Hand-over note: catalogue dealer in lifting and moving gear

The dealer sells to removal firms, heating installers and small workshops. His customers carry boilers, safes, cabinets and drums up stairwells with three or four people. He wants a battery-powered hand truck on tracks that climbs stairs with one operator, who walks ahead on the upper side. He expects 300 a year.

**Load and stairs**
- 420 kg payload: tall or low, square or round, base up to 500 x 700 mm.
- Loading height 200 mm at most.
- Stairs to 37°, risers to 210 mm.
- Full load: 12 steps a minute on the largest steps, 300 steps on one charge.
- The load must not drop as the machine crosses the top step.
- Catalogue class: 600 W of track drive.

**Room and handling**
- Passes a 700 mm doorway.
- Stands on a landing 1.4 m deep with the load upright.
- Goes into a van folded, within 1350 x 400 mm (length x height).
- 140 kg at most with battery.
- Grip height adjustable over 300 mm for different operators.

**Safety and environment**
- Holds on the stairs when power fails.
- The operator can stop it even if the electronics have failed.
- Rain, grit, wet stairwells: electrical enclosures IP54.
- Charges from the dealer's lithium charger, 29.4 V, 4 A.

**Money**
Works cost should stay under 4,500 euro. Tooling has to pay for itself within two years' sales.

**Maker**
An ordinary builder of handling equipment. It has machining, sheet-metal, welding, assembly and electrical shops, and regular suppliers of castings, forgings, mouldings, rubber, profiles, printed parts, springs, gears, circuit boards, heat treatment and coatings.

## Design

**What 37° asks of the machine**

With 110 kg of machine, 530 kg stand on the slope.

- Climbing pull: 530 x 9.81 x sin 37° = 3.13 kN.
- Track sliding on its supports at a friction of 0.3: 0.3 x 530 x 9.81 x cos 37° = 1.25 kN.
- Noses of 210 x 279 steps lie 349 mm apart. The track's straight run of 755 mm always spans two.

The harder question is balance. A load in the middle of a deck parallel to the tracks, its centre 400 mm up, drops its plumb line about 200 mm beyond the tracks' lower end. It would tip down the stairs.

**Layouts weighed**

y runs toward the mast, from the post line.

| Question | Option | Result |
|---|---|---|
| Balance on stairs | Fixed deck | Load's plumb line at y -897, track ends near -695: tips |
| | **Deck tilting 72° toward the mast** | Plumb line near y -317 |
| Who tilts | Operator at the handle | 2410 Nm over 1 m is 2.4 kN: impossible |
| | **One linear actuator** | 14.1 of its 18 kN |
| Deck position | Ahead of the tracks | 1026 + 855 mm, about 1.9 m: too long for the landing |
| | **Over the tracks** | 1245 mm over the joystick |
| Track motors | Outboard | Each drive adds 193 mm a side: about 1 m wide, fails the doorway |
| | **End to end in a tube between the tracks** | 614 mm wide |
| Frame | Castings | Patterns to pay back over 600 machines |
| | **Sawn tube and laser-cut plate, welded** | No tooling; serves the cost aim |

**Track drives**

The catalogue's 600 W become two 24 V brushless motors of 300 W, each with a 168:1 planetary gearbox and a spring brake. The cord runs at 43.5 mm radius on a 15-groove sprocket.

- Needed: (3.13 + 1.25) kN / 2 x 0.0435 m = 95 Nm a side.
- Given: 110 Nm rated, 170 Nm peak.
- Speed: 107°/s moves the track at about 81 mm/s, or about 14 of the largest steps a minute.
- Two 8 mm dowels, 34 mm apart, take the gearbox's reaction: 170 Nm / 0.034 m = 5 kN each, 100 MPa in shear.
- A 6005 bearing outside the sprocket keeps the belt's pull from hanging on the gearbox alone.

The motor tube slides on sealed spigots with 2 mm free at each end, so it accepts the welded frame's scatter. The belt runs on acetal channels, and a horn on each tooth holds it sideways. The rear of the track rises at 40° to meet the first step.

**Leaning the load back**

The platform turns on two 20 mm pins. The actuator's lever is shortest with the deck closed, 171 mm. There 420 kg in mid-deck and the platform's own weight ask 2410 Nm, and the load may stand 160 mm further forward before 18 kN run out.

At 18 kN each pivot carries about 9 kN. Even over the full 18.5 mm between plate centres, the pin's 17 mm groove sees 9000 x 18.5 / 482 = 345 MPa. 42CrMo4 at 38 HRC yields near 1000 MPa, so a single full load is carried. The groove's notch effect over many lifts has yet to be worked out, and sets its root radius. The chassis plates round the pins are 15 mm thick and run forward to the cross member.

The 200 mm loading height leaves little room, so the platform frame is only 25 mm high under a 3 mm deck, with its surface at 170 mm. The strength of its rails, welds and back plate under 420 kg isn't shown yet, and has to be worked out before release.

**Over the top step**

Two arms of 300 mm swing polyurethane wheels down to 278 mm below the tracks, more than one riser. They meet the landing before the weight crosses the edge. A 12 kN actuator acts on a lever of 72 mm where they lift (860 Nm) and 35 mm at the end of the swing (420 Nm). Lifting is estimated at up to 760 Nm, or 2.5 kN on two wheels rated at 200 kg each.

**Mast, grip and folding**

Aluminium extrusions keep the mast light. The inner frame slides 375 mm in five steps on two sprung pins. For the van the back plate folds first, then two lock bolts come out and the mast folds over it.

**Power, stop and leads**

The 29.4 V charger settles seven cells in series (7 x 4.2 V). Climbing draws about 29 A, so 300 steps take 22 minutes and 10.4 Ah. Seven cells in parallel give 17.5 Ah.

All four drives together draw 53 A, 71 A at peak, from a protection board rated at 80 A. The 70 A fuse in the battery dock must pass that peak for a moment; to be tested. The red latching mushroom button cuts the supply of the contactor's coil and both brakes directly, without software.

The supply lead hangs in a bow past both hinges. The tilt actuator's lead bows out so that it bends gently. Every lead plugs into the control box's front wall.

**Materials and processes at 300 a year**

| Pieces | Material | Process, and what it asks |
|---|---|---|
| Chassis, platform frame | Stainless 304 | Sawn tube, laser-cut plate, welded; pivots reamed afterwards |
| Decks | Stainless 304 | Laser cut, folded at the sides |
| Guards, rear housing | Steel DC01, 1.5 mm | Laser cut, bent, powder coated |
| Support arms, shaft | Steel S355 | Laser cut, turned, welded |
| Roller axles; pivot and clevis pins | C45; 42CrMo4 | Turned; pins hardened and ground |
| Rollers, drive plates, control box | Aluminium 6061 | Turned or milled |
| Posts, rungs, corner brackets | Aluminium 6063 | Extruded: constant sections, cross-drilled |
| Wear strips, battery guides | Acetal | Milled |
| Clamp pads, mast bushes, handset shells | PA12 | Sintered from powder, no moulds |
| Battery shells, dock shelf | ABS V0 | Injection moulded for the flame-rated grade; the shells ask 1° draft and 2.5 mm walls |

Bought: gearmotors, actuators, track belts, castors, wheels, bearings, cells, joystick, connectors and fasteners.

**Building and servicing it**

1. Weld and ream the frames; fit the strips, and the rollers at the knee and the rear end.
2. Push the drive unit in as one piece, dowel it, then fit sprockets, tracks, return rollers and end plates.
3. Add the support arm, control box, housing and guards, then the actuators.
4. Pin on the platform and bolt on the mast.
5. Set the actuators' limit switches on the finished machine.

The battery lifts 31 mm and comes out to the rear. The control box is wired open, and its lid carries nothing.

**Check against the brief**

- 420 kg at 37°: drive torque met, 95 of 110 Nm, with the load centred across the deck. Standing 50 mm to one side, it asks the full 110 Nm of that track. Balance is missed with the present tracks. At full tilt a mid-deck load centred 400 mm up leaves 29 mm to the worst nose position on 210 x 279 steps. That is too little for 420 kg on a stairwell: the tracks' lower end must reach further forward, each millimetre adding about one to the 29. The castors must then make room, moving forward by no more than the 90 mm still free on the landing, and the arms' lifting moment, which grows, has to be worked out again.
- Tall and low loads: partly missed. A load centred only 200 mm up in mid-deck is refused; it must be lashed against the back plate, and on a base 700 mm deep it is refused even there. This last case, lashed, must set the new track length and the controller's refusal line, which at y -335 now lets a load climb with 11 mm left to the worst nose at y -346.
- 210 mm risers: to be tested. The first nose meets the track 21 mm above the idler's axis, so the lugs must catch it. If they slip, the idler has to stand higher.
- 12 steps a minute: met, about 14.
- 300 steps a charge: about 500 by calculation; to be tested, also for the motors' heat in their sealed tube, as their thermal switches end the climb at 120 °C.
- No drop at the top: missed until the deck's safe lag is known. Lifting, with 760 of 860 Nm used, is to be tested. The deck must also come down as the machine levels: at full tilt on the flat, the same mid-deck load's centre lies 235 mm behind the tracks' last ground contact. The controller must stop tracks and arms whenever the deck lags behind; how much lag is safe has to be worked out.
- 600 W: met, 2 x 300 W.
- Base 500 x 700 mm: met, deck 570 x 855. Loading height: met, 170 mm.
- Doorway: met, 614 mm. Landing: met, 1245 mm with the deck closed, and about 1.31 m with the handle level and the castors swung forward. Fully tilted, with the mast at its lowest, the handset reaches about 1.26 m behind the post line, so the deck closes before the machine turns.
- Folded: met, about 1200 x 330 mm, with the handset out and the handle down.
- 140 kg: met at the specified 110 kg. Summing the pieces gives up to 124 kg, so the first machine is weighed.
- Grip range: met, 375 mm.
- Power failure: not shown yet. Each track's spring brake must hold 3.13 kN / 2 x 0.0435 m = 68 Nm at the sprocket, and more with the load off centre. Its torque and the holding force of the actuators' load brakes must be specified, then tested loaded.
- Stop: met, with a latching red mushroom button of 30 mm. A flat key would hang on the safety assessment's accepting it. Only 23 mm lie between the display and the end of the handset's plain body, so the button has a round head of its own there, 34 mm across.
- IP54: to be tested. Charger: met, 7 x 4.2 V = 29.4 V, with 4 A through a 5 A socket.
- 4,500 euro and tooling: not costed. The bought parts need quotes, and the moulds for battery shells and shelf and the dies for the mast's profiles must be reckoned over 600 machines. The untooled frame, sintered small parts and bought drives serve it.

The model below still has the short tracks and their refusal line, and I have yet to settle the arms' lifting moment and the deck's interlock. I won't release the machine until all four are put right, and the platform's strength and the brakes' hold are shown.

design.py (build123d, millimetres) builds the pieces and their assembly, and ends with product, the parts list, where each made piece names the folder of its shop programs. Its other words: bodies: what moves as one, the first standing still; joins: how the copies of a body hold; joints: a tree, each at 0 in the pose drawn; stops: copies that meet at the end of a range; loops: pins that close a linkage; couples: gears, screws, belts and cables; rolls: how it runs on the floor; springs: their two ends; cables: drawn only; order: each copy with the way it comes from, and how far; show: about six seconds of the product at work; along: threaded on before the wire is fixed; carries: the load of its use; yearly: how many are made in a year; spec: the ratings, loads, sizes and flows of such a product; drives: what moves each axis; tools: tool points with their payload. Part 1 of 6:

FILE: design.py
"""Tracked stair-climbing carrier for 420 kg. x across, y to the rear, z up; the mast stands at y = 0."""

from collections import defaultdict, namedtuple
from functools import cache
from math import acos, asin, atan2, cos, degrees, dist, pi, radians, sin, tan

from build123d import *


# ---- Tracks. Points are (y, z).
TRACK_X, TRACK_W = 255, 62
SPROCKET, KNEE, IDLER, RETURN = (-695, 56), (60, 51), (224, 189), (27, 139)
CARCASS, LUG_H, LUG_TOP, LUG_BASE, CORD = 8, 8, 20, 32, 3.5
HORN_W, HORN_R, HORN_H, WAY_W, WAY_DEEP = 12, 7, 9.5, 14, 10.5  # a guide horn on each tooth, and its way in strips and wheels
TOOTH_R, SPROCKET_R, SPROCKET_TEETH, TEETH_A_LUG = 5, 40, 15, 3  # round drive teeth inside the track
ROLLER_D, ROLLER_BORE, AXLE_D, AXLE_COLLAR = 60, 37, 20, 25
AXLE_SHIM = (8.4, 20, 1.5)  # one at each end of an axle, chosen from 0.5 to 2.5 to fill the room between the welded plates
ROLLER_BEARING, DRIVE_BEARING = (20, 42, 12, 27), (25, 47, 12, 32)  # 6004 and 6005: bore, outside, width, inner ring

# ---- Chassis. Ramp points are (s, n): along the ramp from the knee roller, and square to it.
BEAM_W, BEAM_H, BEAM_WALL, BEAM_R, BEAM_Z = 70, 40, 3, 4, 56
BEAM_IN, BEAM_OUT = TRACK_X - BEAM_W / 2, TRACK_X + BEAM_W / 2
BEAM_LOW, BEAM_TOP = BEAM_Z - BEAM_H / 2, BEAM_Z + BEAM_H / 2
AXLE_L = BEAM_W - 2 * AXLE_SHIM[2]
NOSE_Y, NOSE_PITCH = -634, 46
NOSE_SPAN, NOSE_H, NOSE_WAY = (-652, -602), 60, (16, 6)
DOWEL, DOWEL_Y, DOWEL_PITCH, DOWEL_OUT = (8, 20), -615, 34, 6  # they line up the gearbox with its outer bearing, and take its torque
DOWEL_SLOT = 9  # an end plate's second seat is so long toward the first, and takes up the scatter of the dowels' pitch
BEAM_Y = (NOSE_SPAN[1], 26)
RAMP_ANGLE, RAMP_S, RAMP_N = 40, (34, 174), 5
KNEE_T, KNEE_R, KNEE_HEEL, LOBE_R = 8, 33, 66, 22
PIVOT, INNER_KNEE_T = (76, 163), 15  # the platform's pivot, in a second lobe of the inner knee plates: level with the rear cover, so that the tilted mast clears it
KNEE_TONGUE_R = 20  # an inner knee plate's tongue leaves it on this radius, and carries the pivot's load along the track beam to the cross member
PIVOT_GROOVE, DOG, PIVOT_SCREW = (17, 4.2), (4, 3), (6, 12)  # the dog of a set screw in the lobe stands in a groove of the pin
IDLER_T, IDLER_R, IDLER_TAIL, IDLER_SLOT = 4, 36, (-61, -20, 28), (-6, 12)
TENSION_BLOCK, TENSION_LUG, TENSION_AT = (28, 26, 12), (12, 20, 13), -44
NUT_WINDOW = (9, 24)  # under the tension nut, for its corners and the spanner
STRIP_W, STRIP_H, STRIP_LIP, STRIP_GROOVE = 76, 19, 4, 64
STRIP_LEAD, STRIP_TIP, STRIP_SHOULDER_R = 3, -660, 5  # lead-ins, and the long strip's tongue, which beds the track up to the sprocket
LONG_STRIP, LONG_STRIP_SCREWS = (-598, 26), (-560, -380, -200, -20)
RAMP_STRIP, RAMP_STRIP_SCREWS = (31, 151), (55, 130)
CROSS_W, CROSS_WALL, CROSS_R, CROSS_Y, SPACER_D = 80, 5, 8, -160, 15
CROSS_FRONT, CROSS_REAR = CROSS_Y - CROSS_W / 2, CROSS_Y + CROSS_W / 2
CLIP_Y, CLIP_TAB = -170, 14  # cable clips
CLIPS = {"left track": ("Track", -144, -1), "tilt": ("Cable", -124, 1), "right track": ("Track", 50, -1), "support": ("Cable", 68, 1)}  # kind, x, and the side of its tab
CLIP_R = {"Track": 5.5, "Cable": 4}
LUG_T, LUG_R, CLEVIS_D, FORK_D, FORK_SLOT = 15, 20, 16, 36, 18  # the slot takes a lug as rolled
LUG_BEARING, LUG_BALL = (28, 9), (23, 16, 20)  # spherical plain bearing GE 16 LO: outside and width of its ring; sphere, width and collars of its ball

# ---- Drives
PLATE_R, PLATE_TAIL, END_PLATE_T, MOTOR_PLATE_T, MOTOR_BOSS = 42, 92, 14, 6, 18
MOTOR_PLATE_X = BEAM_IN - MOTOR_PLATE_T
# Both spigots slide in the tube, so the drive unit goes into a frame that is 4 narrow or wide; the tube's screws stand in notches, and are tightened last.
TUBE_D, TUBE_WALL, TUBE_GAP, TUBE_SCREW_AT = 86, 2, 2, 5.5
TUBE_HALF = MOTOR_PLATE_X - TUBE_GAP
TUBE_SEAT, TUBE_LEAD, SPIGOT_PLAY = (82.5, 20), (0.4, 1.5), 0.15  # the tube's bored ends and their lead-in
SEAL_AT, SEAL_GROOVE = 14.4, (79.3, 2.7)  # along the spigot, whose groove takes an O-ring 79 x 2 and squeezes it by 16 to 24%
GEARBOX_D, GEARBOX_L, GEARBOX_PILOT, GEARBOX_PCD, MOTOR_D, MOTOR_L, BRAKE_D, BRAKE_L = 80, 100, 50, 65, 76, 60, 71, 19
GEARBOX_X = MOTOR_PLATE_X - MOTOR_BOSS
# A motor's lead leaves a boss on the brake's end, far from its outlet, and crosses the bore: it has room to bend as the motor slides in
LEAD_BOSS, LEAD_BOSS_R, OUTLET_D, OUTLET_ANGLE = (14, 22, 14), 25, 25, 20
OUTLET_X = GEARBOX_X - GEARBOX_L - MOTOR_L - BRAKE_L - LEAD_BOSS[2] / 2
SHAFT_D, KEY_W, KEY_H, KEY_L, KEY_DEPTH, KEYWAY_TO = 25, 8, 7, 50, 4, 15.8  # DIN 6885 key
BEARING_GAP, BEARING_RECESS, HUB_D, WASHER_D, WASHER_T = 1.5, 53, 31, 38, 3.5
SPROCKET_BORE, HUB_NECK = SHAFT_D + 0.03, (37, 2)
BEARING_X = BEAM_OUT + BEARING_GAP

# ---- Guards. A run is a straight length, or a bend (angle, inside radius).
SHEET = 1.5
GUARD_W, GUARD_TOP, GUARD_HEM, GUARD_Y = BEAM_W + 2 * SHEET, 137, 60, (-710, -14)
GUARD_SCREWS, GUARD_SCREW_Z, TAB_W, TAB_Z, HEM_NOTCHES = (-553, -60), 47, 24, 42, (-200, -130)
INNER_HEM, INNER_SCREWS, INNER_SCREW_Z = 63.5, (-553, -266), 68  # the inner skirt is short enough for the punch to enter the channel
CHEEK_SCREW_Y, CHEEK_SCREW_RAMP, CHEEK_SCREW_TOP = -22, (78, -4), (107, 204)
HOOD_SLOPE, HOOD_R, HOOD_FROM, SLOPE, COVER_R, COVER_FROM = 24, 73, 72, 28, 47, 10
HOOD_RUNS = [2, (90 + HOOD_SLOPE - HOOD_FROM - 2, HOOD_R - SHEET), 208, (52, 20), 19]
COVER_RUNS = [2, (90 + SLOPE - COVER_FROM, COVER_R - SHEET), 161]
COVER_CORNER, HOUSING_LIFT, LOBE_GAP = (140, 116), 16, 3  # the cover's front corners are cut away for the pivots, from this x and run; the housing hooks under their lobes
HUMP_W, HUMP_TIP, HUMP_HEADING, HUMP_RUNS = 236, -33, 170, [41.5, (37, 3), 77, (63, 3), 10]

# ---- Actuators and support arm
Ram = namedtuple("Ram", "x foot neck case_r case_l tube_d tube_l motor_at motor_d motor_l rod_d slot stroke")
# A stroke is its joint's whole range and no more. The limit switches are set on the assembled machine, which takes up the weldments' scatter.
# Fully tilted, the posts stand 27 over the rear cover, and the lower rung 32: room for the coiled cable, which is 21 across.
# On stairs of 37 degrees the lowest step's nose is never behind y = -395 (noses 300 apart) or -346 (210 x 279). The plumb line of machine and 420 kg then falls at:
#   load's centre over the deck     400    200
#   in the middle of the deck      -317   -428, refused
#   300 from the back plate        -214   -325
# The deck slopes 35 degrees toward the back plate, against which the load is lashed. The controller finds the load's weight and place from the tilt actuator's current
# as the deck rises, and from the tracks' currents on the first step. It tilts until the plumb line is at y = -320, and refuses the climb if that stays ahead of -335.
TILT_RANGE, TILT_PIN = 72, (-778, 145)
TILT = Ram(x=0, foot=(-226, 44), neck=36, case_r=36, case_l=70, tube_d=48, tube_l=532, motor_at=(-72, 0), motor_d=64, motor_l=140, rod_d=36, slot=26, stroke=365)
SUPPORT = Ram(x=110, foot=(-453, 110), neck=26, case_r=30, case_l=55, tube_d=40, tube_l=270, motor_at=(56, 15), motor_d=54, motor_l=92, rod_d=28, slot=68, stroke=142)
TILT_LEAD_AT, TILT_BOW = 220, (60, 12)  # the lead leaves the motor's side so far from the foot pin, and bows out and up: it bends on 6 diameters or more as the actuator rises
SUPPORT_OUTLET, OUTLET_BOSS = (-36, 40), (16, 30)  # this lead leaves a boss on the gear case (x, z; diameter, length), along the actuator and toward its clip
KEEL_Z = (16, 70)
KEEL_EYE_R, KEEL_POST, KEEL_THROAT_R = 22, (46, 17), 16  # the keel's post flares so far ahead of its pin and behind it, and leaves the keel on a round throat
# Swung out, the wheels stand 278 under the tracks, and meet the landing while the top nose is still at y = -464: before the weight crosses it.
ARM_AT, ARM_L, ARM_ANGLE, ARM_RANGE, ARM_X, ARM_T, ARM_HUB, ARM_TIP = (-40, 56), 300, 27, 125, 145, 10, 27, 16
CRANK_L, CRANK_ANGLE, CRANK_HUB, CRANK_SHOULDER, ARM_SHAFT_D, ARM_SHAFT_HALF = 80, 148, 30, (26, 24), 35, 170
BUSH_D, BUSH_OD, BUSH_FLANGE, BUSH_COLLAR, BLOCK_T = 20, 24, 30, 2, 15
BLOCK_BOLTS, BLOCK_H, BLOCK_HOOK, BLOCK_CORNER_R = (-183, -137), 50, (20, 18), 6
PIVOT_GAP, SHIM = 1.5, (20.1, 28, 1)  # room for the weldments' scatter at each side of the platform; a DIN 988 shim is chosen to leave 0.5
WHEEL_D, WHEEL_W = 75, 30

# ---- Control box
BOX, BOX_WALL, BOX_FLOOR, BOX_AT = (270, 130, 60), 5, 13, (-88, -30)
LID_T, GASKET_T, GASKET_SQUEEZE, PILLAR = 6, 3, 1, 14
LID_SCREWS = [(i * (BOX[0] - PILLAR) / 2, j * (BOX[1] - PILLAR) / 2) for i in (-1, 1) for j in (-1, 1)]
BOX_SCREWS = [(i * 35, j * 36) for i in (-1, 1) for j in (-1, 1)]
BOARD, BOARD_Z, BOARD_T = (200, 108), 17, 1.6
BOARD_SCREWS = [(i * 94, j * 46) for i in (-1, 1) for j in (-1, 1)] + [(0, -46), (0, 46)]
# Each lead plugs into a keyed socket in the front wall; short cores join the socket to its plug on the board.
INLETS = {"left track": ("Track", -80), "tilt": ("Actuator", -52), "supply": ("Supply", -21), "right track": ("Track", 12), "support": ("Actuator", 40),
          "inclinometer": ("Signal", 63), "handset": ("Signal", 84)}
Inlet = namedtuple("Inlet", "thread d length rise")  # a plug with a rise is angled upward
INLET_SIZES = {"Supply": Inlet(25, 30, 48, 36), "Track": Inlet(20, 24, 50, 0), "Actuator": Inlet(16, 20, 45, 0), "Signal": Inlet(12, 15, 36, 26)}
INLET_Z, INLET_STUB, INLET_FLANGE, INLET_NOSE = 44, 13, 3, 13
PLUGS = {"left track": ("Track", -75, -26), "tilt": ("Actuator", -45.5, -26), "right track": ("Track", 12, -26), "support": ("Actuator", 47, -26),
         "inclinometer": ("Sensor", 66, -34), "handset": ("Handset", 84, -34), "contactor": ("Sensor", 50, 41)}
XH_PINS = {"Sensor": 3, "Handset": 7, "Stick": 4, "Stop": 2}
PLUG_SIZES = {"Track": (34.8, 9.6, 20), "Actuator": (18, 9.6, 20), **{kind: (2.5 * pins + 2.4, 5.8, 10) for kind, pins in XH_PINS.items()}}  # socket and plug, mated
TERMINALS, TERMINAL = {"minus": (-28.5, -26), "plus": (-14.5, -26)}, (10, 10, 6)
TERMINAL_PITCH, TERMINAL_HOLE = 4.44, 1.85  # each stands on nine pins
KEY_PLUGS = {"Handset": (-9.5, -8), "Stick": (10.5, -8), "Stop": (-16, 27)}
Unit = namedtuple("Unit", "at body pitch studs", defaults=[(0, 0, 0)])  # studs: their pitch, and the diameter and height of each with its lug and nut
# Contactor and breaker stand on the floor at the board's ends, studs up, so that the box is wired while it is open and the lid carries nothing.
CONTACTOR, BREAKER = Unit((-115, 0), (40, 24, 32), 52, (20, 10, 7)), Unit((115, 0), (24, 16, 16), 36, (12, 7, 6))
BRACKET_W, BRACKET_T, BRACKET_R = 100, 5, 8

# ---- Platform
DECK_W, DECK_T, DECK_Z, DECK_EDGE, DECK_Y, SEAM_Y, SEAM_GAP = 570, 3, 170, 17, (-895, -40), -672, 1
DECK_SCREW_X, DECK_SCREW_Y = 191, (-140, -420)
DECK_SCREWS = [(i * DECK_SCREW_X, y) for i in (-1, 1) for y in DECK_SCREW_Y]
NOSE_DECK_SCREWS = [(i * 160, -788) for i in (-1, 1)]
FRAME_TOP, BAR_H, BAR_WALL, BAR_R, FRONT_BAR_Y, FRONT_BAR_L = DECK_Z - DECK_T, 25, 3, 4, -872.5, 432
FRAME_LOW, FRAME_Z = FRAME_TOP - BAR_H, FRAME_TOP - BAR_H / 2
RAIL_W, THRUST_BAR_W, CROSS_BAR_W, CROSS_BAR_Y, SEAM_BAR, REAR_BAR = 60, 60, 40, -470, (40, 10), (60, 8)  # the frame behind the front bar
REAR_BAR_Y = DECK_Y[1] - REAR_BAR[0] / 2
THRUST_BAR_Y = FRONT_BAR_Y + (BAR_H + THRUST_BAR_W) / 2
CASTER_X, CASTER_Y, CASTER_D, CASTER_W, CASTER_TRAIL, CASTER_HOLES = 132, -848, 100, 46, 32, (74, 45)
CASTER_PLATE, CASTER_PLATE_T, CASTER_TOP = (96, 100), 10, (95, 70, 3)
CASTER_H = FRAME_LOW - CASTER_PLATE_T
BACK_W, BACK_T, BACK_Y, BACK_Z, BACK_R, BACK_HINGE = 554, 3, -35, (170.5, 266), 50, (-28, 180)
BACK_BAR_Z = 200  # a square tube behind the back plate carries a round load to the two feet
SENSOR = Unit((20, REAR_BAR_Y), (34, 30, 16), 44)  # inclinometer

# ---- Mast
POST_X, POST, POST_Z, POST_WALL, POST_WEB = 166, (30, 45), (176, 992), 2, 5
POST_GROOVE, POST_GROOVE_Y = (1.5, 3), 9
POST_IN, POST_OUT = POST_X - POST[0] / 2, POST_X + POST[0] / 2
CAVITY_X, CAVITY = 167.5, (23, 41)
INNER, INNER_Z, INNER_WALL, GROOVE, GROOVE_FLOOR = (20, 38), (426, 1148.5), 2.5, (4, 14), 5.2
CORE, CORE_Z, BUSH_PLAY, SLIDER_PLAY = (8, 20), (990, 1115), 0.4, 0.6
INNER_IN, INNER_OUT = CAVITY_X - INNER[0] / 2, CAVITY_X + INNER[0] / 2
FOLD_Z, LOCK_Z, FOLD_D, FOOT_T, FOOT_BLOCK_H, FOLD_STOP = 225, 189, 10, 15, 66, 27.5
FOOT_GAP, FOOT_SHIM_T = 2.25, 2  # room for the welded feet's scatter; a shim plate of 0.5 to 4 is chosen to leave 0.25
FOOT_X, FOOT_L, BLOCK_SCREW_Z, LOCK_BOLT_L = POST_IN - FOOT_GAP - FOOT_T, 90, (FOLD_Z + LOCK_Z) / 2, 50  # the feet that the posts are bolted to
SLIDE, SLIDE_STEPS, LATCH_Z, LATCH_STROKE = 375, 5, 862, 8
LATCH_D, LATCH_TIP, LATCH_SPIGOT, LATCH_OD, LATCH_L = 8, 14.5, 12, 14, 20
LATCH_SPRING = dict(wire=0.7, outer=7.4, active_coils=7, free_length=23, fitted_length=17)
RUNG, RUNG_Z, INNER_RUNG_Z, FLAT_RUNG_Z, FLAT_RUNG = (40, 20), (338, 903), 1003, 524, (36, 5)
RUNG_GROOVE_PITCH, RUNG_GROOVE_R = 8, 0.6
CORNER_L, CORNER_T, CORNER_W, CORNER_GUSSET, CORNER_SCREW, CORNER_PORT = 48, 5, 25, 33, 40, (11, 11)
STOP_SCREW_Z = 837  # the slide stop lies under the lowest hole, and meets this screw under the latch: it never comes to the pin
SLIDE_STOP_Z = STOP_SCREW_Z - SLIDE - 6
CAP_H, CAP_WALL, SLIDER_H, SPIGOT_L, SLEEVE_L, BUSH_SCREW, EYE_Z = 27, 1.5, 6, 12, 34, (13.5, 978), 1022
GUIDE_Z, GUIDE_SCREWS, SHELF_Z, SHELF_Y, SHELF_SCREW = (462, 602), (471, 593), (405, 427), (-18, 34), 420
PLUG_D, LEAD_GLAND, LEAD_GLAND_D, LEAD_HOLE_Z, LEAD_HOLE_D = 13, (-9, 266), 20, 406, 14
FUSE, FUSE_X, FUSE_PITCH, FUSE_BOSS = (54, 20, 13), 75, 40, 6  # the machine's fuse, under the shelf
STRAP_Z, STRAP_L, STRAP_END_T, JAW_H, JAW_Y, JAW_T, PAD_T, JAW_BOLT_Y = 739, 396, 2, 36, (-17, 34.5), 6, 6, 28.6
PAD_SCREWS, JAW_SCREWS = [(10, -11), (10, 11)], [(12, -12), (12, 12)]

# ---- Handle
HUB_AT, HUB_R, HUB_BOLTS, HUB_PLATE_T, HUB_GAP = (60, 1075), 32, 27, 8, 4.5
HUB_X = INNER_OUT + HUB_PLATE_T + HUB_GAP
TEETH, TEETH_BORE, TEETH_TIP = 24, 48, 1.3  # face teeth of the right hub; their tips stand so far over the pitch plane
HUB_DISC_T, HUB_BOSS_D, HUB_BOSS_T, SOCKET, SOCKET_SPAN, SOCKET_LIP, SOCKET_BOLTS = 8, 28, 17.5, 28, (26, 108), 6, (38, 68, 98)
SWING, STOP_R, STOP_PIN, GROOVE_DEPTH = [-120, 60], 21, (8, 12), 5.5  # swing stop
SLEEVE_D, SLEEVE_SPIGOT, ROD_BORE = 16, 12, 8.2
HANDLE_D, HANDLE_WALL, HANDLE_X, HANDLE_L, HANDLE_BEND, HANDLE_ANGLE, HANDLE_END = 22, 1.5, 210, 176, 45, 29, SOCKET_SPAN[0]
GRIP_D, GRIP_L, BLUE_BAR_D, BLUE_BAR_WALL, BLUE_BAR_SEAT, ROD_L = 28, 250, 25, 2, 3, 436
BAR_SEAT_D = BLUE_BAR_D + 0.2

# ---- Battery: the shells part at PACK_AT
PACK, PACK_R, PACK_AT, PACK_FRONT, PACK_REAR, PACK_WALL, DRAFT = (262, 190), 18, (18, 531), 23, 57, 2.5, 1
PACK_RIM, PANEL_DEEP = 6, 0.5  # a rim stands round the front
PACK_SCREWS = [(i * 117, j * 81) for i in (-1, 1) for j in (-1, 1)] + [(0, 81), (-46, -81), (0, -82), (46, -81)]
LOOP = [(76, 80), (76, 90), (54, 97, 18), (47, 135, 26), (0, 148, 105)]  # half of the carrying handle
LOOP_EYE, LOOP_T, LOOP_SCREW = (40, 17, 117), 9, (0, 139)  # the eye: half axes and centre height
LOOP_WALL, LOOP_R = 2.4, 3.6  # the handle's edges are round, inside with half the wall
SHROUD_LEAN = 4  # of a shroud's mouth, where the mould's halves shut on each other
TONGUE, CONTACT_X, CONTACT_D = (6, 8), 14, 10
SHROUD, PACK_FOOT_X, PACK_FOOT = (16, 20, 6), 90, (20, 10)  # each contact lies 4.5 deep in a shroud (bore, outside, height); the pack stands on these and two feet
# Two tongues a side drop behind the guide's two lips; lifted by so much, they pass over them and the pack comes out to the rear, under the strap beam
TONGUE_Y, LIP_Z, LIP_FLARE, PACK_LIFT = ((-39, -19), (23, 43)), ((GUIDE_Z[0], 518), (548, 580)), (4, 8), 31
PACK_TOP_Z, PACK_SWITCH_X, PACK_GAUGE_X, PACK_JACK_X = 45, -88, 92, 58
CELLS, CELL_PITCH, BMS_AT, BMS, BMS_SCREWS = 7, 20, 100, (40, 110), 48

# ---- Handset: y runs along it from the grip, z toward the operator
HANDSET_ANGLE, HANDSET_WALL = 22.5, 2.4
HANDSET_ROWS = [(-34, 66, 21.5, 81, 13), (-13, 71, 20.5, 82, 14), (8, 71.5, 21, 82, 14), (29, 72, 27, 83, 14), (50, 75, 39, 86, 13),
                (71, 82, 53, 90.5, 11), (92, 85, 65, 95, 9), (113, 74, 76.5, 99.5, 8), (134, 50, 86, 104, 6)]  # y, width, back, face, corner
KEY_FACE, KEY_TILT, SPLIT, KEY_BOARD_Z, MAT_Z = (50, 86), 12, -10, -8.6, -3.4
KEYS = [(-25, 33, 14, 11), (0, 36, 14, 11), (25, 33, 14, 11), (-11, 18, 11, 9), (11, 18, 11, 9), (-19, 2, 11, 9), (0, 3, 11, 9), (19, 2, 11, 9)]
STOP_Y, STOP_D, STOP_DEEP, STOP_TRAVEL = 88, 16, 22, 4  # a latching mushroom button, which stops the machine
STOP_HEAD = (17, 1.5, 25)  # the handset's round head about it: radius, and how far it stands over the key face and under it
DISPLAY, DISPLAY_Y, WINDOW, WINDOW_T = (44, 15), 53.5, (48, 19), 1
HANDSET_SCREWS = [(-18, 73), (18, 73), (-25, -13), (25, -13)]
KEY_BOARD = [(-31, -19), (31, -19), (35.5, 22), (35.5, 46), (30, 64), (22, 78), (13, 78), (13, 65.5, 2), (-13, 65.5, 2), (-13, 78), (-22, 78), (-30, 64), (-35.5, 46), (-35.5, 22)]
STICK_Y, STICK_Z, STICK_FLANGE, STICK_SCREWS, STICK_RANGE, HANDSET_GLAND_Z = -4, 78, 72, 19, 15, 45
PORT_Z, PORT_D, PORT_MESH = 68, 5, (10, 0.3)  # the horn's port in the lower end
SCOOP, SCOOP_R = ((53, 48), (100, 70)), 14  # the finger scoop in the back: the ends of its floor (y, z)
HOLDER_W, HOLDER_WALL, HOLDER_STRAPS, STRAP_SCREW, CLAMP_W = 79, 1.9, 24, 26, 12
CLAMP_R = GRIP_D / 2 - 0.2
CLAMP_RUNS = [16, (90, SHEET), 11, (-180, CLAMP_R), 11, (90, SHEET), 16]

# ---- Cables and release cord
TRACK_LEAD_D, RAM_LEAD_D, SUPPLY_LEAD_D, SUPPLY_CORE_D = 11, 7.5, 13, 5.5
COIL_ENDS, COIL_R, COIL_TURNS = [(3, 282, 1050), (36, 165, 475), (68, 44, 205)], 8, 55
CORD_X, CORD_Z = 110, (850, 802)

# ---- Standard sizes
PITCH = {3: 0.5, 4: 0.7, 5: 0.8, 6: 1, 8: 1.25, 10: 1.5, 12: 1.5, 16: 1.5, 20: 1.5, 25: 1.5}  # from M12 on they are gland threads
CLEARANCE = {3: 3.4, 4: 4.5, 5: 5.5, 6: 6.6, 8: 9, 10: 11}
FLATS = {4: 7, 5: 8, 6: 10, 8: 13, 10: 16}
EDGE_BREAK = 0.3  # cut edges of pieces that are too long or limp for the tumbler are brushed to this
PILOT_D, SMALL_PILOT_D = 2.3, 1.7  # for tapping screws of 2.9 and 2.2 in plastic
RIVET_NUT = {4: (6, 9.5), 5: (7, 10.5)}  # hole, and length as set
NUT_H = {4: 3.2, 5: 4.7, 6: 5.2, 8: 6.8, 10: 8.4}
X, Y, Z = Vector(1, 0, 0), Vector(0, 1, 0), Vector(0, 0, 1)
SIDES = (-1, 1)
ON_BASE = (Align.CENTER, Align.CENTER, Align.MIN)
HANGING = (Align.CENTER, Align.CENTER, Align.MAX)

Bore = namedtuple("Bore", "kind at along d depth")


def polar(centre, r, angle):
    return centre[0] + r * cos(radians(angle)), centre[1] + r * sin(radians(angle))


def turned(centre, angle, s, n):
    """The point s along a line that leaves centre at angle, and n to its left."""
    return polar(polar(centre, s, angle), n, angle + 90)


def ramp(s, n):
    return turned(KNEE, RAMP_ANGLE, s, n)


def bearing_to(a, b):
    return degrees(atan2(b[1] - a[1], b[0] - a[0]))


def touch(centre, r, point, way):
    """Where a line from point touches the circle; way picks the side."""
    return polar(centre, r, bearing_to(centre, point) + way * degrees(acos(r / dist(centre, point))))


def axis(at, way):
    """A place whose z points along way."""
    way = Vector(way).normalized()
    return Plane(at, x_dir=Y if abs(way.X) > 0.9 else X, z_dir=way).location


def side(x, at=(0, 0), angle=0):
    """A place for a plate that stands along the machine: its x, y are the machine's y, z."""
    return axis((x, *at), X) * Rot(0, 0, angle)


def hole_sizes(kind, d):
    """The diameters of a Bore's hole and of its countersink."""
    if kind == "nut":
        return RIVET_NUT[d][0], RIVET_NUT[d][0] + 1
    return (CLEARANCE[d], 2.24 * d) if kind == "sunk" else (d, 0)


def drill(holes):
    """Cuts a list of Bores: plain, reamed, tapped (through), blind (tapped), sunk for an ISO 10642 head, or for a rivet nut."""
    alike = defaultdict(list)
    for h in holes:
        alike[h.kind, h.d, h.depth].append(axis(h.at, -Vector(h.along)))
    for (kind, d, depth), places in alike.items():
        with Locations(places):
            hole, sink = hole_sizes(kind, d)
            Cylinder(hole / 2, depth, align=HANGING, mode=Mode.SUBTRACT)
            if sink:
                with Locations((0, 0, 0.5)):
                    Cone(0, sink / 2 + 0.5, sink / 2 + 0.5, align=HANGING, mode=Mode.SUBTRACT)
            if kind == "blind":
                core, deep = d - PITCH[d], depth + 3 * PITCH[d]
                Cylinder(core / 2, deep, align=HANGING, mode=Mode.SUBTRACT)
                with Locations((0, 0, -deep)):
                    Cone(0, core / 2, 0.3 * core, align=HANGING, mode=Mode.SUBTRACT)


def walk(start, heading, runs, t, offset=0):
    """The edges of a bent strip's underside, or of a layer offset above it. The metal, t thick, lies to the left."""
    edges, at = [], start
    for run in runs:
        first = polar(at, offset, heading + 90)
        if isinstance(run, tuple):
            angle, r = run
            reach = r + t if angle > 0 else -r
            centre = polar(at, reach, heading + 90)
            edges.append(Edge.make_three_point_arc(first, *(polar(centre, reach - offset, heading - 90 + angle * f) for f in (0.5, 1))))
            heading += angle
            at = polar(centre, reach, heading - 90)
        else:
            at = polar(at, run, heading)
            edges.append(Edge.make_line(first, polar(at, offset, heading + 90)))
    return edges


def folded(start, heading, runs, t):
    """The section of a bent strip."""
    under, over = walk(start, heading, runs, t), walk(start, heading, runs, t, t)
    return Face(Wire(under + over + [Edge.make_line(under[0] @ 0, over[0] @ 0), Edge.make_line(under[-1] @ 1, over[-1] @ 1)]))


def outline(*corners):
    """A face through corners (x, y), rounded where they are (x, y, radius)."""
    face = Face(Wire.make_polygon([c[:2] for c in corners]))
    face = face if face.normal_at().Z > 0 else Face(Wire.make_polygon([c[:2] for c in reversed(corners)]))
    for x, y, r in (c for c in corners if len(c) == 3):
        face = face.fillet_2d(r, [face.vertices().sort_by_distance((x, y, 0))[0]])
    return face


def lever(length, hub, tip):
    """Two rounds, length apart along x, and their tangents."""
    a = degrees(acos((hub - tip) / length))
    with BuildSketch() as s:
        with BuildLine():
            back = ThreePointArc(polar((0, 0), hub, a), (-hub, 0), polar((0, 0), hub, -a))
            nose = ThreePointArc(polar((length, 0), tip, -a), (length + tip, 0), polar((length, 0), tip, a))
            Line(back @ 1, nose @ 0)
            Line(nose @ 1, back @ 0)
        make_face()
    return s.sketch


def cut_edges(sheet, t):
    """Where the outline of a sheet, t thick, meets its two sides: its square edges, but for those across the thickness and round holes."""
    normals = defaultdict(list)
    for face in sheet.faces():
        for edge in face.edges():
            normals[edge].append(face.normal_at(edge @ 0.5))
    return [edge for edge, pair in normals.items() if pair[0].dot(pair[-1]) < 0.5 and not edge.is_closed and abs(edge.length - t) > 0.001]


def plate(sketch, t, holes=(), brushed=False):
    with BuildPart() as p:
        extrude(sketch, t, dir=Z)
        if brushed:
            chamfer(cut_edges(p.part, t), EDGE_BREAK)
        drill(holes)
    return p.part


def lathed(profile, holes=()):
    """A body turned about z from its (r, z) profile."""
    with BuildPart() as p:
        revolve(Plane.XZ * outline(*profile), Axis.Z)
        drill(holes)
    return p.part


def ring(bore, d, length):
    return lathed([(bore / 2, 0), (d / 2, 0), (d / 2, length), (bore / 2, length)])


def box_tube(w, h, wall, r, span, holes=()):
    """Rectangular tube along y, w across x and h high."""
    with BuildPart() as p:
        with BuildSketch(Plane.XZ.offset(-span[1])):
            RectangleRounded(w, h, r)
            RectangleRounded(w - 2 * wall, h - 2 * wall, r - wall, mode=Mode.SUBTRACT)
        extrude(amount=span[1] - span[0])
        drill(holes)
    return p.part


# ======== Chassis: one stainless weldment

def beam_holes(strip_screws, guard_screws):
    return ([Bore("nut", (0, y, -BEAM_H / 2), Z, 5, BEAM_WALL) for y in strip_screws]
            + [Bore("nut", (s * BEAM_W / 2, y, z), -s * X, 4, BEAM_WALL) for s in SIDES for y, z in guard_screws])


TRACK_BEAM_HOLES = beam_holes(LONG_STRIP_SCREWS, [(y, GUARD_SCREW_Z - BEAM_Z) for y in (*GUARD_SCREWS, CHEEK_SCREW_Y)] + [(y, INNER_SCREW_Z - BEAM_Z) for y in INNER_SCREWS])
RAMP_BEAM_HOLES = beam_holes(RAMP_STRIP_SCREWS, [(CHEEK_SCREW_RAMP[0], CHEEK_SCREW_RAMP[1] - RAMP_N)])
BLOCK_X = ARM_SHAFT_HALF + BUSH_COLLAR + BLOCK_T / 2
CROSS_HOLES = ([Bore("plain", (y - CROSS_Y, s * BLOCK_X, k * BEAM_H / 2), -k * Z, d, CROSS_WALL) for k, d in ((1, CLEARANCE[8]), (-1, SPACER_D + 0.3)) for s in SIDES for y in BLOCK_BOLTS]
               + [Bore("tapped", (CLIP_Y - CROSS_Y, -x - way * CLIP_TAB, BEAM_H / 2), -Z, 4, CROSS_WALL) for _, x, way in CLIPS.values()])
NOSE_L, NOSE_MIDDLE = NOSE_SPAN[1] - NOSE_SPAN[0], sum(NOSE_SPAN) / 2
NOSE_HOLES = ([Bore("blind", (s * BEAM_W / 2, NOSE_Y - NOSE_MIDDLE, j * NOSE_PITCH / 2), -s * X, 8, 18) for s in SIDES for j in SIDES]
              + [Bore("reamed", (BEAM_W / 2, DOWEL_Y - NOSE_MIDDLE, j * DOWEL_PITCH / 2), -X, DOWEL[0] - 0.03, BEAM_W) for j in SIDES])


def make_track_beam():
    return box_tube(BEAM_W, BEAM_H, BEAM_WALL, BEAM_R, BEAM_Y, TRACK_BEAM_HOLES)


def make_ramp_beam():
    return box_tube(BEAM_W, BEAM_H, BEAM_WALL, BEAM_R, RAMP_S, RAMP_BEAM_HOLES)


def make_cross_member():
    return box_tube(CROSS_W, BEAM_H, CROSS_WALL, CROSS_R, (-BEAM_IN, BEAM_IN), CROSS_HOLES)


def make_spacer_tube():
    return ring(CLEARANCE[8], SPACER_D, BEAM_H - CROSS_WALL)


def make_nose_block():
    with BuildPart() as p:
        Box(BEAM_W, NOSE_L, NOSE_H)
        with Locations([(0, 0, s * NOSE_H / 2) for s in SIDES]):
            Box(NOSE_WAY[0], NOSE_L, 2 * NOSE_WAY[1], mode=Mode.SUBTRACT)
        drill(NOSE_HOLES)
    return p.part


@cache
def knee_outline(inner=False):
    """Its lobe holds the return roller; the inner plate's top runs on to a second lobe, round the pivot, and its toe runs on as a tongue."""
    heel, toe, under = ramp(KNEE_HEEL, RAMP_N - BEAM_H / 2), (-6, BEAM_LOW), KNEE[1] - KNEE_R
    lobe, back = (PIVOT, [heel, ramp(KNEE_HEEL, RAMP_N + BEAM_H / 2)]) if inner else (RETURN, [heel])
    front, rear, up = touch(RETURN, LOBE_R, toe, -1), touch(lobe, LOBE_R, back[-1], 1), bearing_to(RETURN, PIVOT) + 90
    with BuildSketch() as s:
        with BuildLine():
            Polyline(front, toe, (BEAM_Y[1] + 3, BEAM_LOW), (BEAM_Y[1] + 3, under), (KNEE[0], under))
            CenterArc(KNEE, KNEE_R, -90, RAMP_ANGLE)
            Polyline(ramp(0, -KNEE_R), ramp(RAMP_STRIP[0] - 3, -KNEE_R), ramp(RAMP_STRIP[0] - 3, RAMP_N - BEAM_H / 2), *back, rear)
            if inner:
                RadiusArc(rear, polar(PIVOT, LOBE_R, up), -LOBE_R)
                Line(polar(PIVOT, LOBE_R, up), polar(RETURN, LOBE_R, up))
            RadiusArc(polar(RETURN, LOBE_R, up) if inner else rear, front, -LOBE_R)
        make_face()
        if inner:
            with Locations((CROSS_REAR, BEAM_Z)):
                Rectangle(BEAM_Y[1] - CROSS_REAR, BEAM_H, align=(Align.MIN, Align.CENTER))
            fillet(s.vertices().sort_by_distance((toe[0], BEAM_TOP, 0))[0], KNEE_TONGUE_R)
    return s.sketch


def knee_holes(hand):
    return [Bore("sunk", (*at, KNEE_T * (hand > 0)), -hand * Z, 8, KNEE_T) for at in (KNEE, RETURN)]


INNER_KNEE_HOLES = [Bore("plain", (*at, INNER_KNEE_T), -Z, CLEARANCE[8], INNER_KNEE_T) for at in (KNEE, RETURN)]
PIVOT_HOLES = [Bore("reamed", (*PIVOT, INNER_KNEE_T), -Z, BUSH_D, INNER_KNEE_T),
               Bore("tapped", (PIVOT[0], PIVOT[1] + LOBE_R, INNER_KNEE_T / 2), -Y, PIVOT_SCREW[0], LOBE_R - BUSH_D / 2 + 1)]


def make_left_knee_plate():
    return plate(knee_outline(), KNEE_T, knee_holes(-1))


def make_right_knee_plate():
    return plate(knee_outline(), KNEE_T, knee_holes(1))


def make_inner_knee_plate():
    return plate(knee_outline(True), INNER_KNEE_T, INNER_KNEE_HOLES + PIVOT_HOLES)


def idler_outline(gap=0):
    tail, low, high = IDLER_TAIL
    with BuildSketch() as s:
        Circle(IDLER_R + gap)
        add(outline((tail - 3 * gap, low - gap, 2), (0, low - gap), (0, high + gap), (tail - 3 * gap, high + gap, 2)))
        if not gap:
            SlotCenterPoint((sum(IDLER_SLOT) / 2, 0), (IDLER_SLOT[1], 0), CLEARANCE[8], mode=Mode.SUBTRACT)
            with Locations((TENSION_AT + (TENSION_LUG[0] + NUT_WINDOW[0]) / 2 - 1, 0)):
                RectangleRounded(*NUT_WINDOW, 1, mode=Mode.SUBTRACT)
    return s.sketch


def make_idler_plate():
    return plate(idler_outline(), IDLER_T)


TENSION_LUG_HOLES = [Bore("tapped", (-TENSION_LUG[0] / 2, 0, TENSION_LUG[2] / 2 + 0.1), X, 8, TENSION_LUG[0])]


def make_tension_lug():
    with BuildPart() as p:
        Box(*TENSION_LUG, align=ON_BASE)
        drill(TENSION_LUG_HOLES)
    return p.part


def tension_outline():
    with BuildSketch() as s:
        Rectangle(*TENSION_BLOCK[:2])
        chamfer(s.vertices(), 5)
    return s.sketch


TENSION_BLOCK_HOLES = [Bore("sunk", (0, 0, TENSION_BLOCK[2]), -Z, 8, TENSION_BLOCK[2])]


def make_tension_block():
    return plate(tension_outline(), TENSION_BLOCK[2], TENSION_BLOCK_HOLES)


def eye(centre, r, *corners):
    """A lug: a round about centre, whose tangents run to the first and last of the corners (anticlockwise)."""
    a, b = touch(centre, r, corners[0][:2], -1), touch(centre, r, corners[-1][:2], 1)
    with BuildSketch() as s:
        add(outline(centre, a, *corners, b))
        with Locations(centre):
            Circle(r)
    return s.sketch


def pin_hole(at, d=LUG_BEARING[0] - 0.02, t=LUG_T):
    return [Bore("reamed", (*at, t), -Z, d, t)]


def tilt_foot_outline():
    """Its saddle reaches under the cross member; its top is low, for the actuator to stand upright."""
    rear = CROSS_Y - 2
    return eye(TILT.foot, LUG_R, (CROSS_FRONT, BEAM_LOW - 16, 40), (rear, BEAM_LOW - 8, 3), (rear, BEAM_LOW), (CROSS_FRONT, BEAM_LOW), (CROSS_FRONT, TILT.foot[1] + LUG_R + 2))


def support_foot_outline():
    """A keel under the actuator; its saddle reaches under the cross member, and its top rises to the member's top wall, to which it is welded flush."""
    y, rear, (low, high), (ahead, behind) = SUPPORT.foot[0], CROSS_REAR - CROSS_R, KEEL_Z, KEEL_POST
    return eye(SUPPORT.foot, KEEL_EYE_R, (y - ahead, low, 45), (CROSS_FRONT + 20, low, 60), (rear, BEAM_LOW - 8, 3), (rear, BEAM_LOW), (CROSS_FRONT, BEAM_LOW), (CROSS_FRONT, BEAM_TOP),
               (y + behind, high, KEEL_THROAT_R))


def make_tilt_foot():
    return plate(tilt_foot_outline(), LUG_T, pin_hole(TILT.foot))


def make_support_foot():
    return plate(support_foot_outline(), LUG_T, pin_hole(SUPPORT.foot), brushed=True)


BOX_ORIGIN = turned(IDLER, SLOPE, *BOX_AT)
BRACKET_START = (CROSS_Y, BEAM_LOW - BRACKET_T)  # it is welded under the cross member, and passes under the arm's shaft
BRACKET_RISE = (BOX_ORIGIN[1] - BEAM_LOW) / sin(radians(SLOPE))  # from the bend to the middle of the box
BRACKET_SETBACK = BRACKET_R * tan(radians(SLOPE / 2))
BRACKET_RUNS = [polar(BOX_ORIGIN, -BRACKET_RISE, SLOPE)[0] - BRACKET_SETBACK - BRACKET_START[0], (SLOPE, BRACKET_R), BRACKET_RISE - BRACKET_SETBACK + 50]


def make_box_bracket():
    with BuildPart() as p:
        extrude(Plane.YZ * folded(BRACKET_START, 0, BRACKET_RUNS, BRACKET_T), BRACKET_W / 2, both=True)
        chamfer(cut_edges(p.part, BRACKET_T), EDGE_BREAK)
        drill([Bore("plain", (x, *polar(BOX_ORIGIN, y, SLOPE)), (0, *polar((0, 0), 1, SLOPE - 90)), CLEARANCE[5], BRACKET_T + 1) for x, y in BOX_SCREWS])
    return p.part


# ======== Tracks

STRIP_FLOOR, STRIP_SINK = STRIP_LIP - STRIP_H, 0.5
WAY_FLOOR = STRIP_FLOOR + WAY_DEEP - TOOTH_R  # the screw heads lie just under it, 6 from the face that the teeth slide on
LEAD_HALF, TONGUE_TOP = STRIP_GROOVE / 2 - STRIP_LEAD, SPROCKET[1] - NOSE_H / 2 - BEAM_LOW


def strip_holes(screws):
    return [Bore("sunk", (0, y, WAY_FLOOR + STRIP_SINK), Z, 5, STRIP_H) for y in screws]


def wear_strip(span, screws):
    """A channel under the beam: the track's teeth slide on its floor, and its horns run in the way. A V across each end leads them in."""
    length, ridge, reach = span[1] - span[0], STRIP_FLOOR + STRIP_LEAD + 1, STRIP_LIP + STRIP_LEAD + 2
    with BuildPart() as p:
        with Locations((0, sum(span) / 2, 0)):
            Box(STRIP_W, length, STRIP_H, align=HANGING)
            for width, floor in ((STRIP_GROOVE, STRIP_FLOOR), (WAY_W, WAY_FLOOR)):
                with Locations((0, 0, floor)):
                    Box(width, length, STRIP_H, align=HANGING, mode=Mode.SUBTRACT)
        for y in (span[0] - 1, span[1] + 1):
            extrude(Plane.YZ * outline((y, ridge), (y - reach, ridge - reach), (y + reach, ridge - reach)), LEAD_HALF, both=True, mode=Mode.SUBTRACT)
            with Locations([(s * LEAD_HALF, y, ridge) for s in SIDES]):
                Cone(reach, 0, reach, align=HANGING, mode=Mode.SUBTRACT)
        drill(strip_holes(screws))
    return p.part


def make_long_wear_strip():
    """Its tongue runs on between the drive's plates, under the nose block."""
    strip, shoulder = wear_strip((STRIP_TIP, LONG_STRIP[1]), LONG_STRIP_SCREWS), LONG_STRIP[0]
    with BuildPart() as p:
        add(strip)
        for s in SIDES:
            extrude(outline((s * STRIP_GROOVE / 2, STRIP_TIP), (s * STRIP_GROOVE / 2, shoulder, STRIP_SHOULDER_R), (s * STRIP_W, shoulder), (s * STRIP_W, STRIP_TIP)),
                    STRIP_H, dir=-Z, mode=Mode.SUBTRACT)
        with Locations((0, NOSE_SPAN[1] + 2, 0)):
            Box(STRIP_W, 100, -TONGUE_TOP, align=(Align.CENTER, Align.MAX, Align.MAX), mode=Mode.SUBTRACT)
    return p.part


def make_ramp_wear_strip():
    return wear_strip(RAMP_STRIP, RAMP_STRIP_SCREWS)


# The wheels in the order that the track meets them, with the radius of its inner face; it passes under the last.
TRACK_WHEELS = [(SPROCKET, SPROCKET_R), (KNEE, ROLLER_D / 2 + TOOTH_R), (IDLER, ROLLER_D / 2 + TOOTH_R), (RETURN, -(ROLLER_D / 2 + CARCASS + LUG_H))]


@cache
def track_legs():
    """Arcs and straights of the track as (length on the cord, centre, radius, first normal, last normal, next wheel)."""
    pairs = list(zip(TRACK_WHEELS, TRACK_WHEELS[1:] + TRACK_WHEELS[:1]))
    normals = [bearing_to(a, b) - degrees(acos((ra - rb) / dist(a, b))) for (a, ra), (b, rb) in pairs]
    legs = []
    for k, ((a, ra), (b, rb)) in enumerate(pairs):
        sweep = (normals[k] - normals[k - 1]) % 360 - 360 * (ra < 0)
        legs.append((radians(sweep) * (ra + CORD), a, ra, normals[k] - sweep, normals[k], None))
        legs.append((dist(polar(a, ra, normals[k]), polar(b, rb, normals[k])), a, ra, normals[k], normals[k], (b, rb)))
    return legs


def track_point(s, out):
    """The point s along the track, out from its inner face."""
    s %= sum(leg[0] for leg in track_legs())
    for length, centre, r, first, last, ahead in track_legs():
        if s <= length:
            return polar(polar(centre, r + out, first), s, first + 90) if ahead else polar(centre, r + out, first + (last - first) * s / length)
        s -= length


def track_face(out):
    with BuildSketch() as s:
        with BuildLine():
            for _, centre, r, first, last, ahead in track_legs():
                if ahead:
                    Line(polar(centre, r + out, first), polar(ahead[0], ahead[1] + out, first))
                else:
                    ThreePointArc(*(polar(centre, r + out, a) for a in (first, (first + last) / 2, last)))
        make_face()
    return s.sketch


TRACK_L = sum(leg[0] for leg in track_legs())
TRACK_LUGS = round(TRACK_L / (2 * pi * (SPROCKET_R + CORD) / SPROCKET_TEETH) / TEETH_A_LUG)

TRACK_PITCH = TRACK_L / TRACK_LUGS / TEETH_A_LUG
TRACK_START = radians((180 - track_legs()[0][3]) % 360) * (SPROCKET_R + CORD)  # a tooth lies at the sprocket's front


def tread_lug(s):
    top = [track_point(s + k * LUG_TOP / 2, CARCASS + LUG_H) for k in (-1, 0, 1)]
    flanks = [track_point(s + k * LUG_BASE / 2, out) for k, out in ((1, CARCASS - 0.5), (0.5, 2), (-0.5, 2), (-1, CARCASS - 0.5))]
    straight = dist(top[1], ((top[0][0] + top[2][0]) / 2, (top[0][1] + top[2][1]) / 2)) < 0.02
    crown = Edge.make_line(top[0], top[2]) if straight else Edge.make_three_point_arc(*top)
    return Face(Wire([crown, *Wire.make_polygon([top[2], *flanks, top[0]], close=False).edges()]))


def tooth_centres(out=0):
    return [track_point(TRACK_START + k * TRACK_PITCH, out) for k in range(TRACK_LUGS * TEETH_A_LUG)]


def within_teeth():
    """The room inside the track, up to its toothed side."""
    face = track_face(0)
    with BuildSketch() as s:
        add(face)
        with Locations(tooth_centres()):
            Circle(TOOTH_R, mode=Mode.SUBTRACT)
    return s.sketch


def make_track():
    """A belt maker's endless track, wound and cured round on a drum, as it lies on its wheels."""
    carcass, room = track_face(CARCASS), within_teeth()
    with BuildPart() as p:
        with BuildSketch():
            add(carcass)
            add([tread_lug(TRACK_START + k * TEETH_A_LUG * TRACK_PITCH) for k in range(TRACK_LUGS)])
            add(room, mode=Mode.SUBTRACT)
        extrude(amount=TRACK_W, dir=Z)
        with Locations([(*at, TRACK_W / 2) for at in tooth_centres(HORN_R - HORN_H)]):
            Cylinder(HORN_R, HORN_W)
    return p.part


SEAT_D, JOURNAL_D = ROLLER_BEARING[1] - 0.02, AXLE_D + 0.01  # N7 and k5
DRIVE_SEAT_D = DRIVE_BEARING[1] + 0.01  # H7, without a shoulder: the gearbox locates its shaft, and the outer bearing's ring floats
ROLLER_WAY_R, SPROCKET_WAY_R = ROLLER_D / 2 + TOOTH_R - WAY_DEEP, SPROCKET_R - WAY_DEEP


def roller_profile():
    r, half, seat, deep, bore = ROLLER_D / 2, TRACK_W / 2, SEAT_D / 2, ROLLER_BEARING[2], ROLLER_BORE / 2
    end = [(bore, half - deep), (seat, half - deep), (seat, half - 0.5), (seat + 0.5, half), (r - 1, half), (r, half - 1), (r, WAY_W / 2), (ROLLER_WAY_R, WAY_W / 2)]
    return end + [(a, -b) for a, b in reversed(end)]


def make_roller():
    return lathed(roller_profile())


def axle_profile():
    r, half, collar = JOURNAL_D / 2, AXLE_L / 2, TRACK_W / 2 - ROLLER_BEARING[2]
    end = [(0, half), (r - 0.5, half), (r, half - 0.5), (r, collar), (AXLE_COLLAR / 2, collar)]
    return end + [(a, -b) for a, b in reversed(end)]


AXLE_HOLES = [Bore("blind", (0, 0, s * AXLE_L / 2), -s * Z, 8, 19) for s in SIDES]


def make_roller_axle():
    return lathed(axle_profile(), AXLE_HOLES)


def sprocket_section():
    with BuildSketch() as s:
        Circle(SPROCKET_R)
        with PolarLocations(SPROCKET_R, SPROCKET_TEETH, 180):
            Circle(TOOTH_R + 0.4, mode=Mode.SUBTRACT)
    return s.sketch


SPROCKET_L = BEARING_X - (TRACK_X - TRACK_W / 2)


def make_sprocket():
    way = ring(2 * SPROCKET_WAY_R, 2 * SPROCKET_R + 2, WAY_W)
    with BuildPart() as p:
        extrude(sprocket_section(), TRACK_W)
        add(Pos(0, 0, (TRACK_W - WAY_W) / 2) * way, mode=Mode.SUBTRACT)
        Cylinder(HUB_NECK[0] / 2, SPROCKET_L - HUB_NECK[1], align=ON_BASE)
        Cylinder(HUB_D / 2, SPROCKET_L, align=ON_BASE)
        Cylinder(SPROCKET_BORE / 2, SPROCKET_L, align=ON_BASE, mode=Mode.SUBTRACT)
        Cone(SHAFT_D / 2 + 0.5, SHAFT_D / 2 - 0.5, 1, align=ON_BASE, mode=Mode.SUBTRACT)
        Box(KEYWAY_TO, KEY_W, SPROCKET_L, align=(Align.MIN, Align.CENTER, Align.MIN), mode=Mode.SUBTRACT)
    return p.part


def drive_plate_outline():
    with BuildSketch() as s:
        Circle(PLATE_R)
        add(outline((0, -PLATE_R), (PLATE_TAIL, -PLATE_R, 8), (PLATE_TAIL, PLATE_R, 8), (0, PLATE_R)))
    return s.sketch


NOSE_BOLTS = [(NOSE_Y - SPROCKET[0], j * NOSE_PITCH / 2) for j in SIDES]
DOWELS, DOWEL_SEAT = [(DOWEL_Y - SPROCKET[0], j * DOWEL_PITCH / 2) for j in SIDES], DOWEL[0] + 0.02
GEARBOX_BOLTS = [polar((0, 0), GEARBOX_PCD / 2, 45 + 90 * k) for k in range(4)]
END_PLATE_HOLES = [Bore("sunk", (*at, END_PLATE_T), -Z, 8, END_PLATE_T) for at in NOSE_BOLTS]
MOTOR_PLATE_HOLES = ([Bore("plain", (*at, MOTOR_PLATE_T), -Z, CLEARANCE[8], MOTOR_PLATE_T) for at in NOSE_BOLTS]
                     + [Bore("sunk", (*at, MOTOR_PLATE_T), -Z, 6, MOTOR_PLATE_T + MOTOR_BOSS) for at in GEARBOX_BOLTS])
MOTOR_DOWEL_HOLES = [Bore("reamed", (*at, 0), Z, DOWEL_SEAT, MOTOR_PLATE_T) for at in DOWELS]
SPIGOT_R = (TUBE_SEAT[0] - SPIGOT_PLAY) / 2
TUBE_SCREW_HOLE = [Bore("blind", (SPIGOT_R, 0, -TUBE_SCREW_AT), -X, 4, 8)]


def dowel_seats():
    """The round seat places the end plate; the slot, as wide, keeps it from turning."""
    with BuildSketch() as s:
        with Locations(DOWELS[0]):
            Circle(DOWEL_SEAT / 2)
        with Locations(DOWELS[1]):
            SlotOverall(DOWEL_SLOT, DOWEL_SEAT, rotation=90)
    return s.sketch


def make_end_plate():
    with BuildPart() as p:
        extrude(drive_plate_outline(), END_PLATE_T)
        chamfer(p.faces().sort_by(Axis.Z)[-1].edges(), 1.5)
        drill(END_PLATE_HOLES + [Bore("plain", (0, 0, END_PLATE_T), -Z, d, deep) for d, deep in ((BEARING_RECESS, 1), (DRIVE_SEAT_D, END_PLATE_T))])
        extrude(dowel_seats(), DOWEL_OUT + 1, dir=Z, mode=Mode.SUBTRACT)
    return p.part


def make_motor_plate():
    groove = ring(SEAL_GROOVE[0], TUBE_D, SEAL_GROOVE[1])
    with BuildPart() as p:
        extrude(drive_plate_outline(), MOTOR_PLATE_T)
        Cylinder(SPIGOT_R, MOTOR_BOSS, align=HANGING)
        chamfer(p.faces().sort_by(Axis.Z)[0].edges(), 0.5)
        add(Pos(0, 0, -SEAL_AT - SEAL_GROOVE[1] / 2) * groove, mode=Mode.SUBTRACT)
        drill(MOTOR_PLATE_HOLES + MOTOR_DOWEL_HOLES + TUBE_SCREW_HOLE + [Bore("reamed", (0, 0, MOTOR_PLATE_T), -Z, GEARBOX_PILOT, MOTOR_PLATE_T + MOTOR_BOSS)])
    return p.part


OUTLETS = [Bore("plain", (*polar((0, 0), TUBE_D / 2, s * OUTLET_ANGLE), s * OUTLET_X), (*polar((0, 0), -1, s * OUTLET_ANGLE), 0), OUTLET_D, 5) for s in SIDES]
TUBE_END = [(TUBE_SEAT[0] / 2 + TUBE_LEAD[0], TUBE_HALF), (TUBE_SEAT[0] / 2, TUBE_HALF - TUBE_LEAD[1]), (TUBE_SEAT[0] / 2, TUBE_HALF - TUBE_SEAT[1]),
            (TUBE_D / 2 - TUBE_WALL, TUBE_HALF - TUBE_SEAT[1] - 1)]


def make_motor_tube():
    """The notch in each end takes its screw even with the gap shut."""
    half = [(TUBE_D / 2, TUBE_HALF), *TUBE_END]
    with BuildPart() as p:
        add(lathed(half + [(r, -z) for r, z in reversed(half)], OUTLETS))
        with BuildSketch(Plane.YZ):
            with Locations([(0, s * TUBE_HALF) for s in SIDES]):
                SlotCenterToCenter(2 * TUBE_SCREW_AT, CLEARANCE[4], rotation=90)
        extrude(amount=TUBE_D, mode=Mode.SUBTRACT)
    return p.part


WASHER_PROFILE = [(0, 0), (HUB_D / 2, 0), (HUB_D / 2, 0.5), (WASHER_D / 2, 0.5), (WASHER_D / 2, WASHER_T - 0.5), (WASHER_D / 2 - 0.5, WASHER_T), (0, WASHER_T)]
WASHER_HOLES = [Bore("sunk", (0, 0, WASHER_T), -Z, 5, WASHER_T)]


def make_shaft_washer():
    return lathed(WASHER_PROFILE, WASHER_HOLES)


# The gearmotor's parts share one origin: the gearbox's face, with the shaft along z.
SHAFT_SHOULDER, SHAFT_END = TRACK_X - TRACK_W / 2 - GEARBOX_X, BEARING_X + DRIVE_BEARING[2] - 0.5 - GEARBOX_X
KEY_AT = TRACK_X - GEARBOX_X
GEARS, GEARS_R, ROTOR_R = (-30, -88), 31, 23  # the planet stages and the magnet rotor


def make_gearbox():
    r, pilot = GEARBOX_D / 2, GEARBOX_PILOT / 2 - 0.02
    return lathed([(15.1, 5), (pilot - 0.5, 5), (pilot, 4.5), (pilot, 0), (r - 1, 0), (r, -1), (r, -28), (r - 1, -29), (r - 1, 12 - GEARBOX_L), (r, 11 - GEARBOX_L),
                   (r, -GEARBOX_L), (8, -GEARBOX_L), (8, GEARS[1] - 0.5), (GEARS_R + 0.5, GEARS[1] - 0.5), (GEARS_R + 0.5, GEARS[0] + 0.1), (15.1, GEARS[0] + 0.1)],
                  [Bore("plain", (*at, 0), -Z, 6, 12) for at in GEARBOX_BOLTS])


def make_drive_motor():
    """Brushless: 0.95 Nm ask a shear of 8 kPa on its rotor, 46 x 36."""
    r, end, room = MOTOR_D / 2, -GEARBOX_L - MOTOR_L, ROTOR_R + 0.5
    return lathed([(5.05, -GEARBOX_L), (r, -GEARBOX_L), (r, end + 2), (r - 2, end), (5.05, end), (5.05, end + 5), (room, end + 5), (room, -GEARBOX_L - 5), (5.05, -GEARBOX_L - 5)])


def make_motor_rotor():
    """Sun pinion and magnets; the shaft runs on into the brake."""
    front, end = -GEARBOX_L - 5.1, 5.1 - GEARBOX_L - MOTOR_L
    return lathed([(0, GEARS[1] - 0.5), (7, GEARS[1] - 0.5), (7, 1 - GEARBOX_L), (5, 1 - GEARBOX_L), (5, front), (9, front), (9, front - 6), (ROTOR_R, front - 6),
                   (ROTOR_R, front - 42), (9, front - 42), (9, end), (5, end), (5, end - 17), (0, end - 17)])


def make_drive_brake():
    """A flat brake; the gearmotor's one lead leaves the boss on its cap."""
    r, top = BRAKE_D / 2, -GEARBOX_L - MOTOR_L
    with BuildPart() as p:
        add(lathed([(5.1, top), (r, top), (r, top - BRAKE_L + 1), (r - 1, top - BRAKE_L), (0, top - BRAKE_L), (0, top - 13), (5.1, top - 13)]))
        with BuildSketch(Plane.XY.offset(top - BRAKE_L)):
            with PolarLocations(LEAD_BOSS_R, 1, 180 + OUTLET_ANGLE):
                RectangleRounded(*LEAD_BOSS[:2], 3)
        extrude(amount=-LEAD_BOSS[2])
    return p.part


def make_drive_shaft():
    r = SHAFT_D / 2
    with BuildPart() as p:
        add(lathed([(0, GEARS[1]), (GEARS_R, GEARS[1]), (GEARS_R, GEARS[0]), (15, GEARS[0]), (15, SHAFT_SHOULDER), (r, SHAFT_SHOULDER), (r, SHAFT_END - 1),
                    (r - 1, SHAFT_END), (0, SHAFT_END)], [Bore("plain", (0, 0, SHAFT_END), -Z, 5, 16)]))
        add(make_key(), mode=Mode.SUBTRACT)
    return p.part


def make_key():
    with BuildPart() as p:
        with BuildSketch(Plane.YZ.offset(SHAFT_D / 2 - KEY_DEPTH)):
            with Locations((0, KEY_AT)):
                SlotOverall(KEY_L, KEY_W, rotation=90)
        extrude(amount=KEY_H)
    return p.part


# ======== Guards and rear housing

GUARD_RUNS = [1, (-90, SHEET), BEAM_W - 2 * SHEET, (-90, SHEET), 1]
SKIRT_TOP = GUARD_TOP - 2 * SHEET - 1
GUARD_START = ((-BEAM_W / 2, SKIRT_TOP), 90)
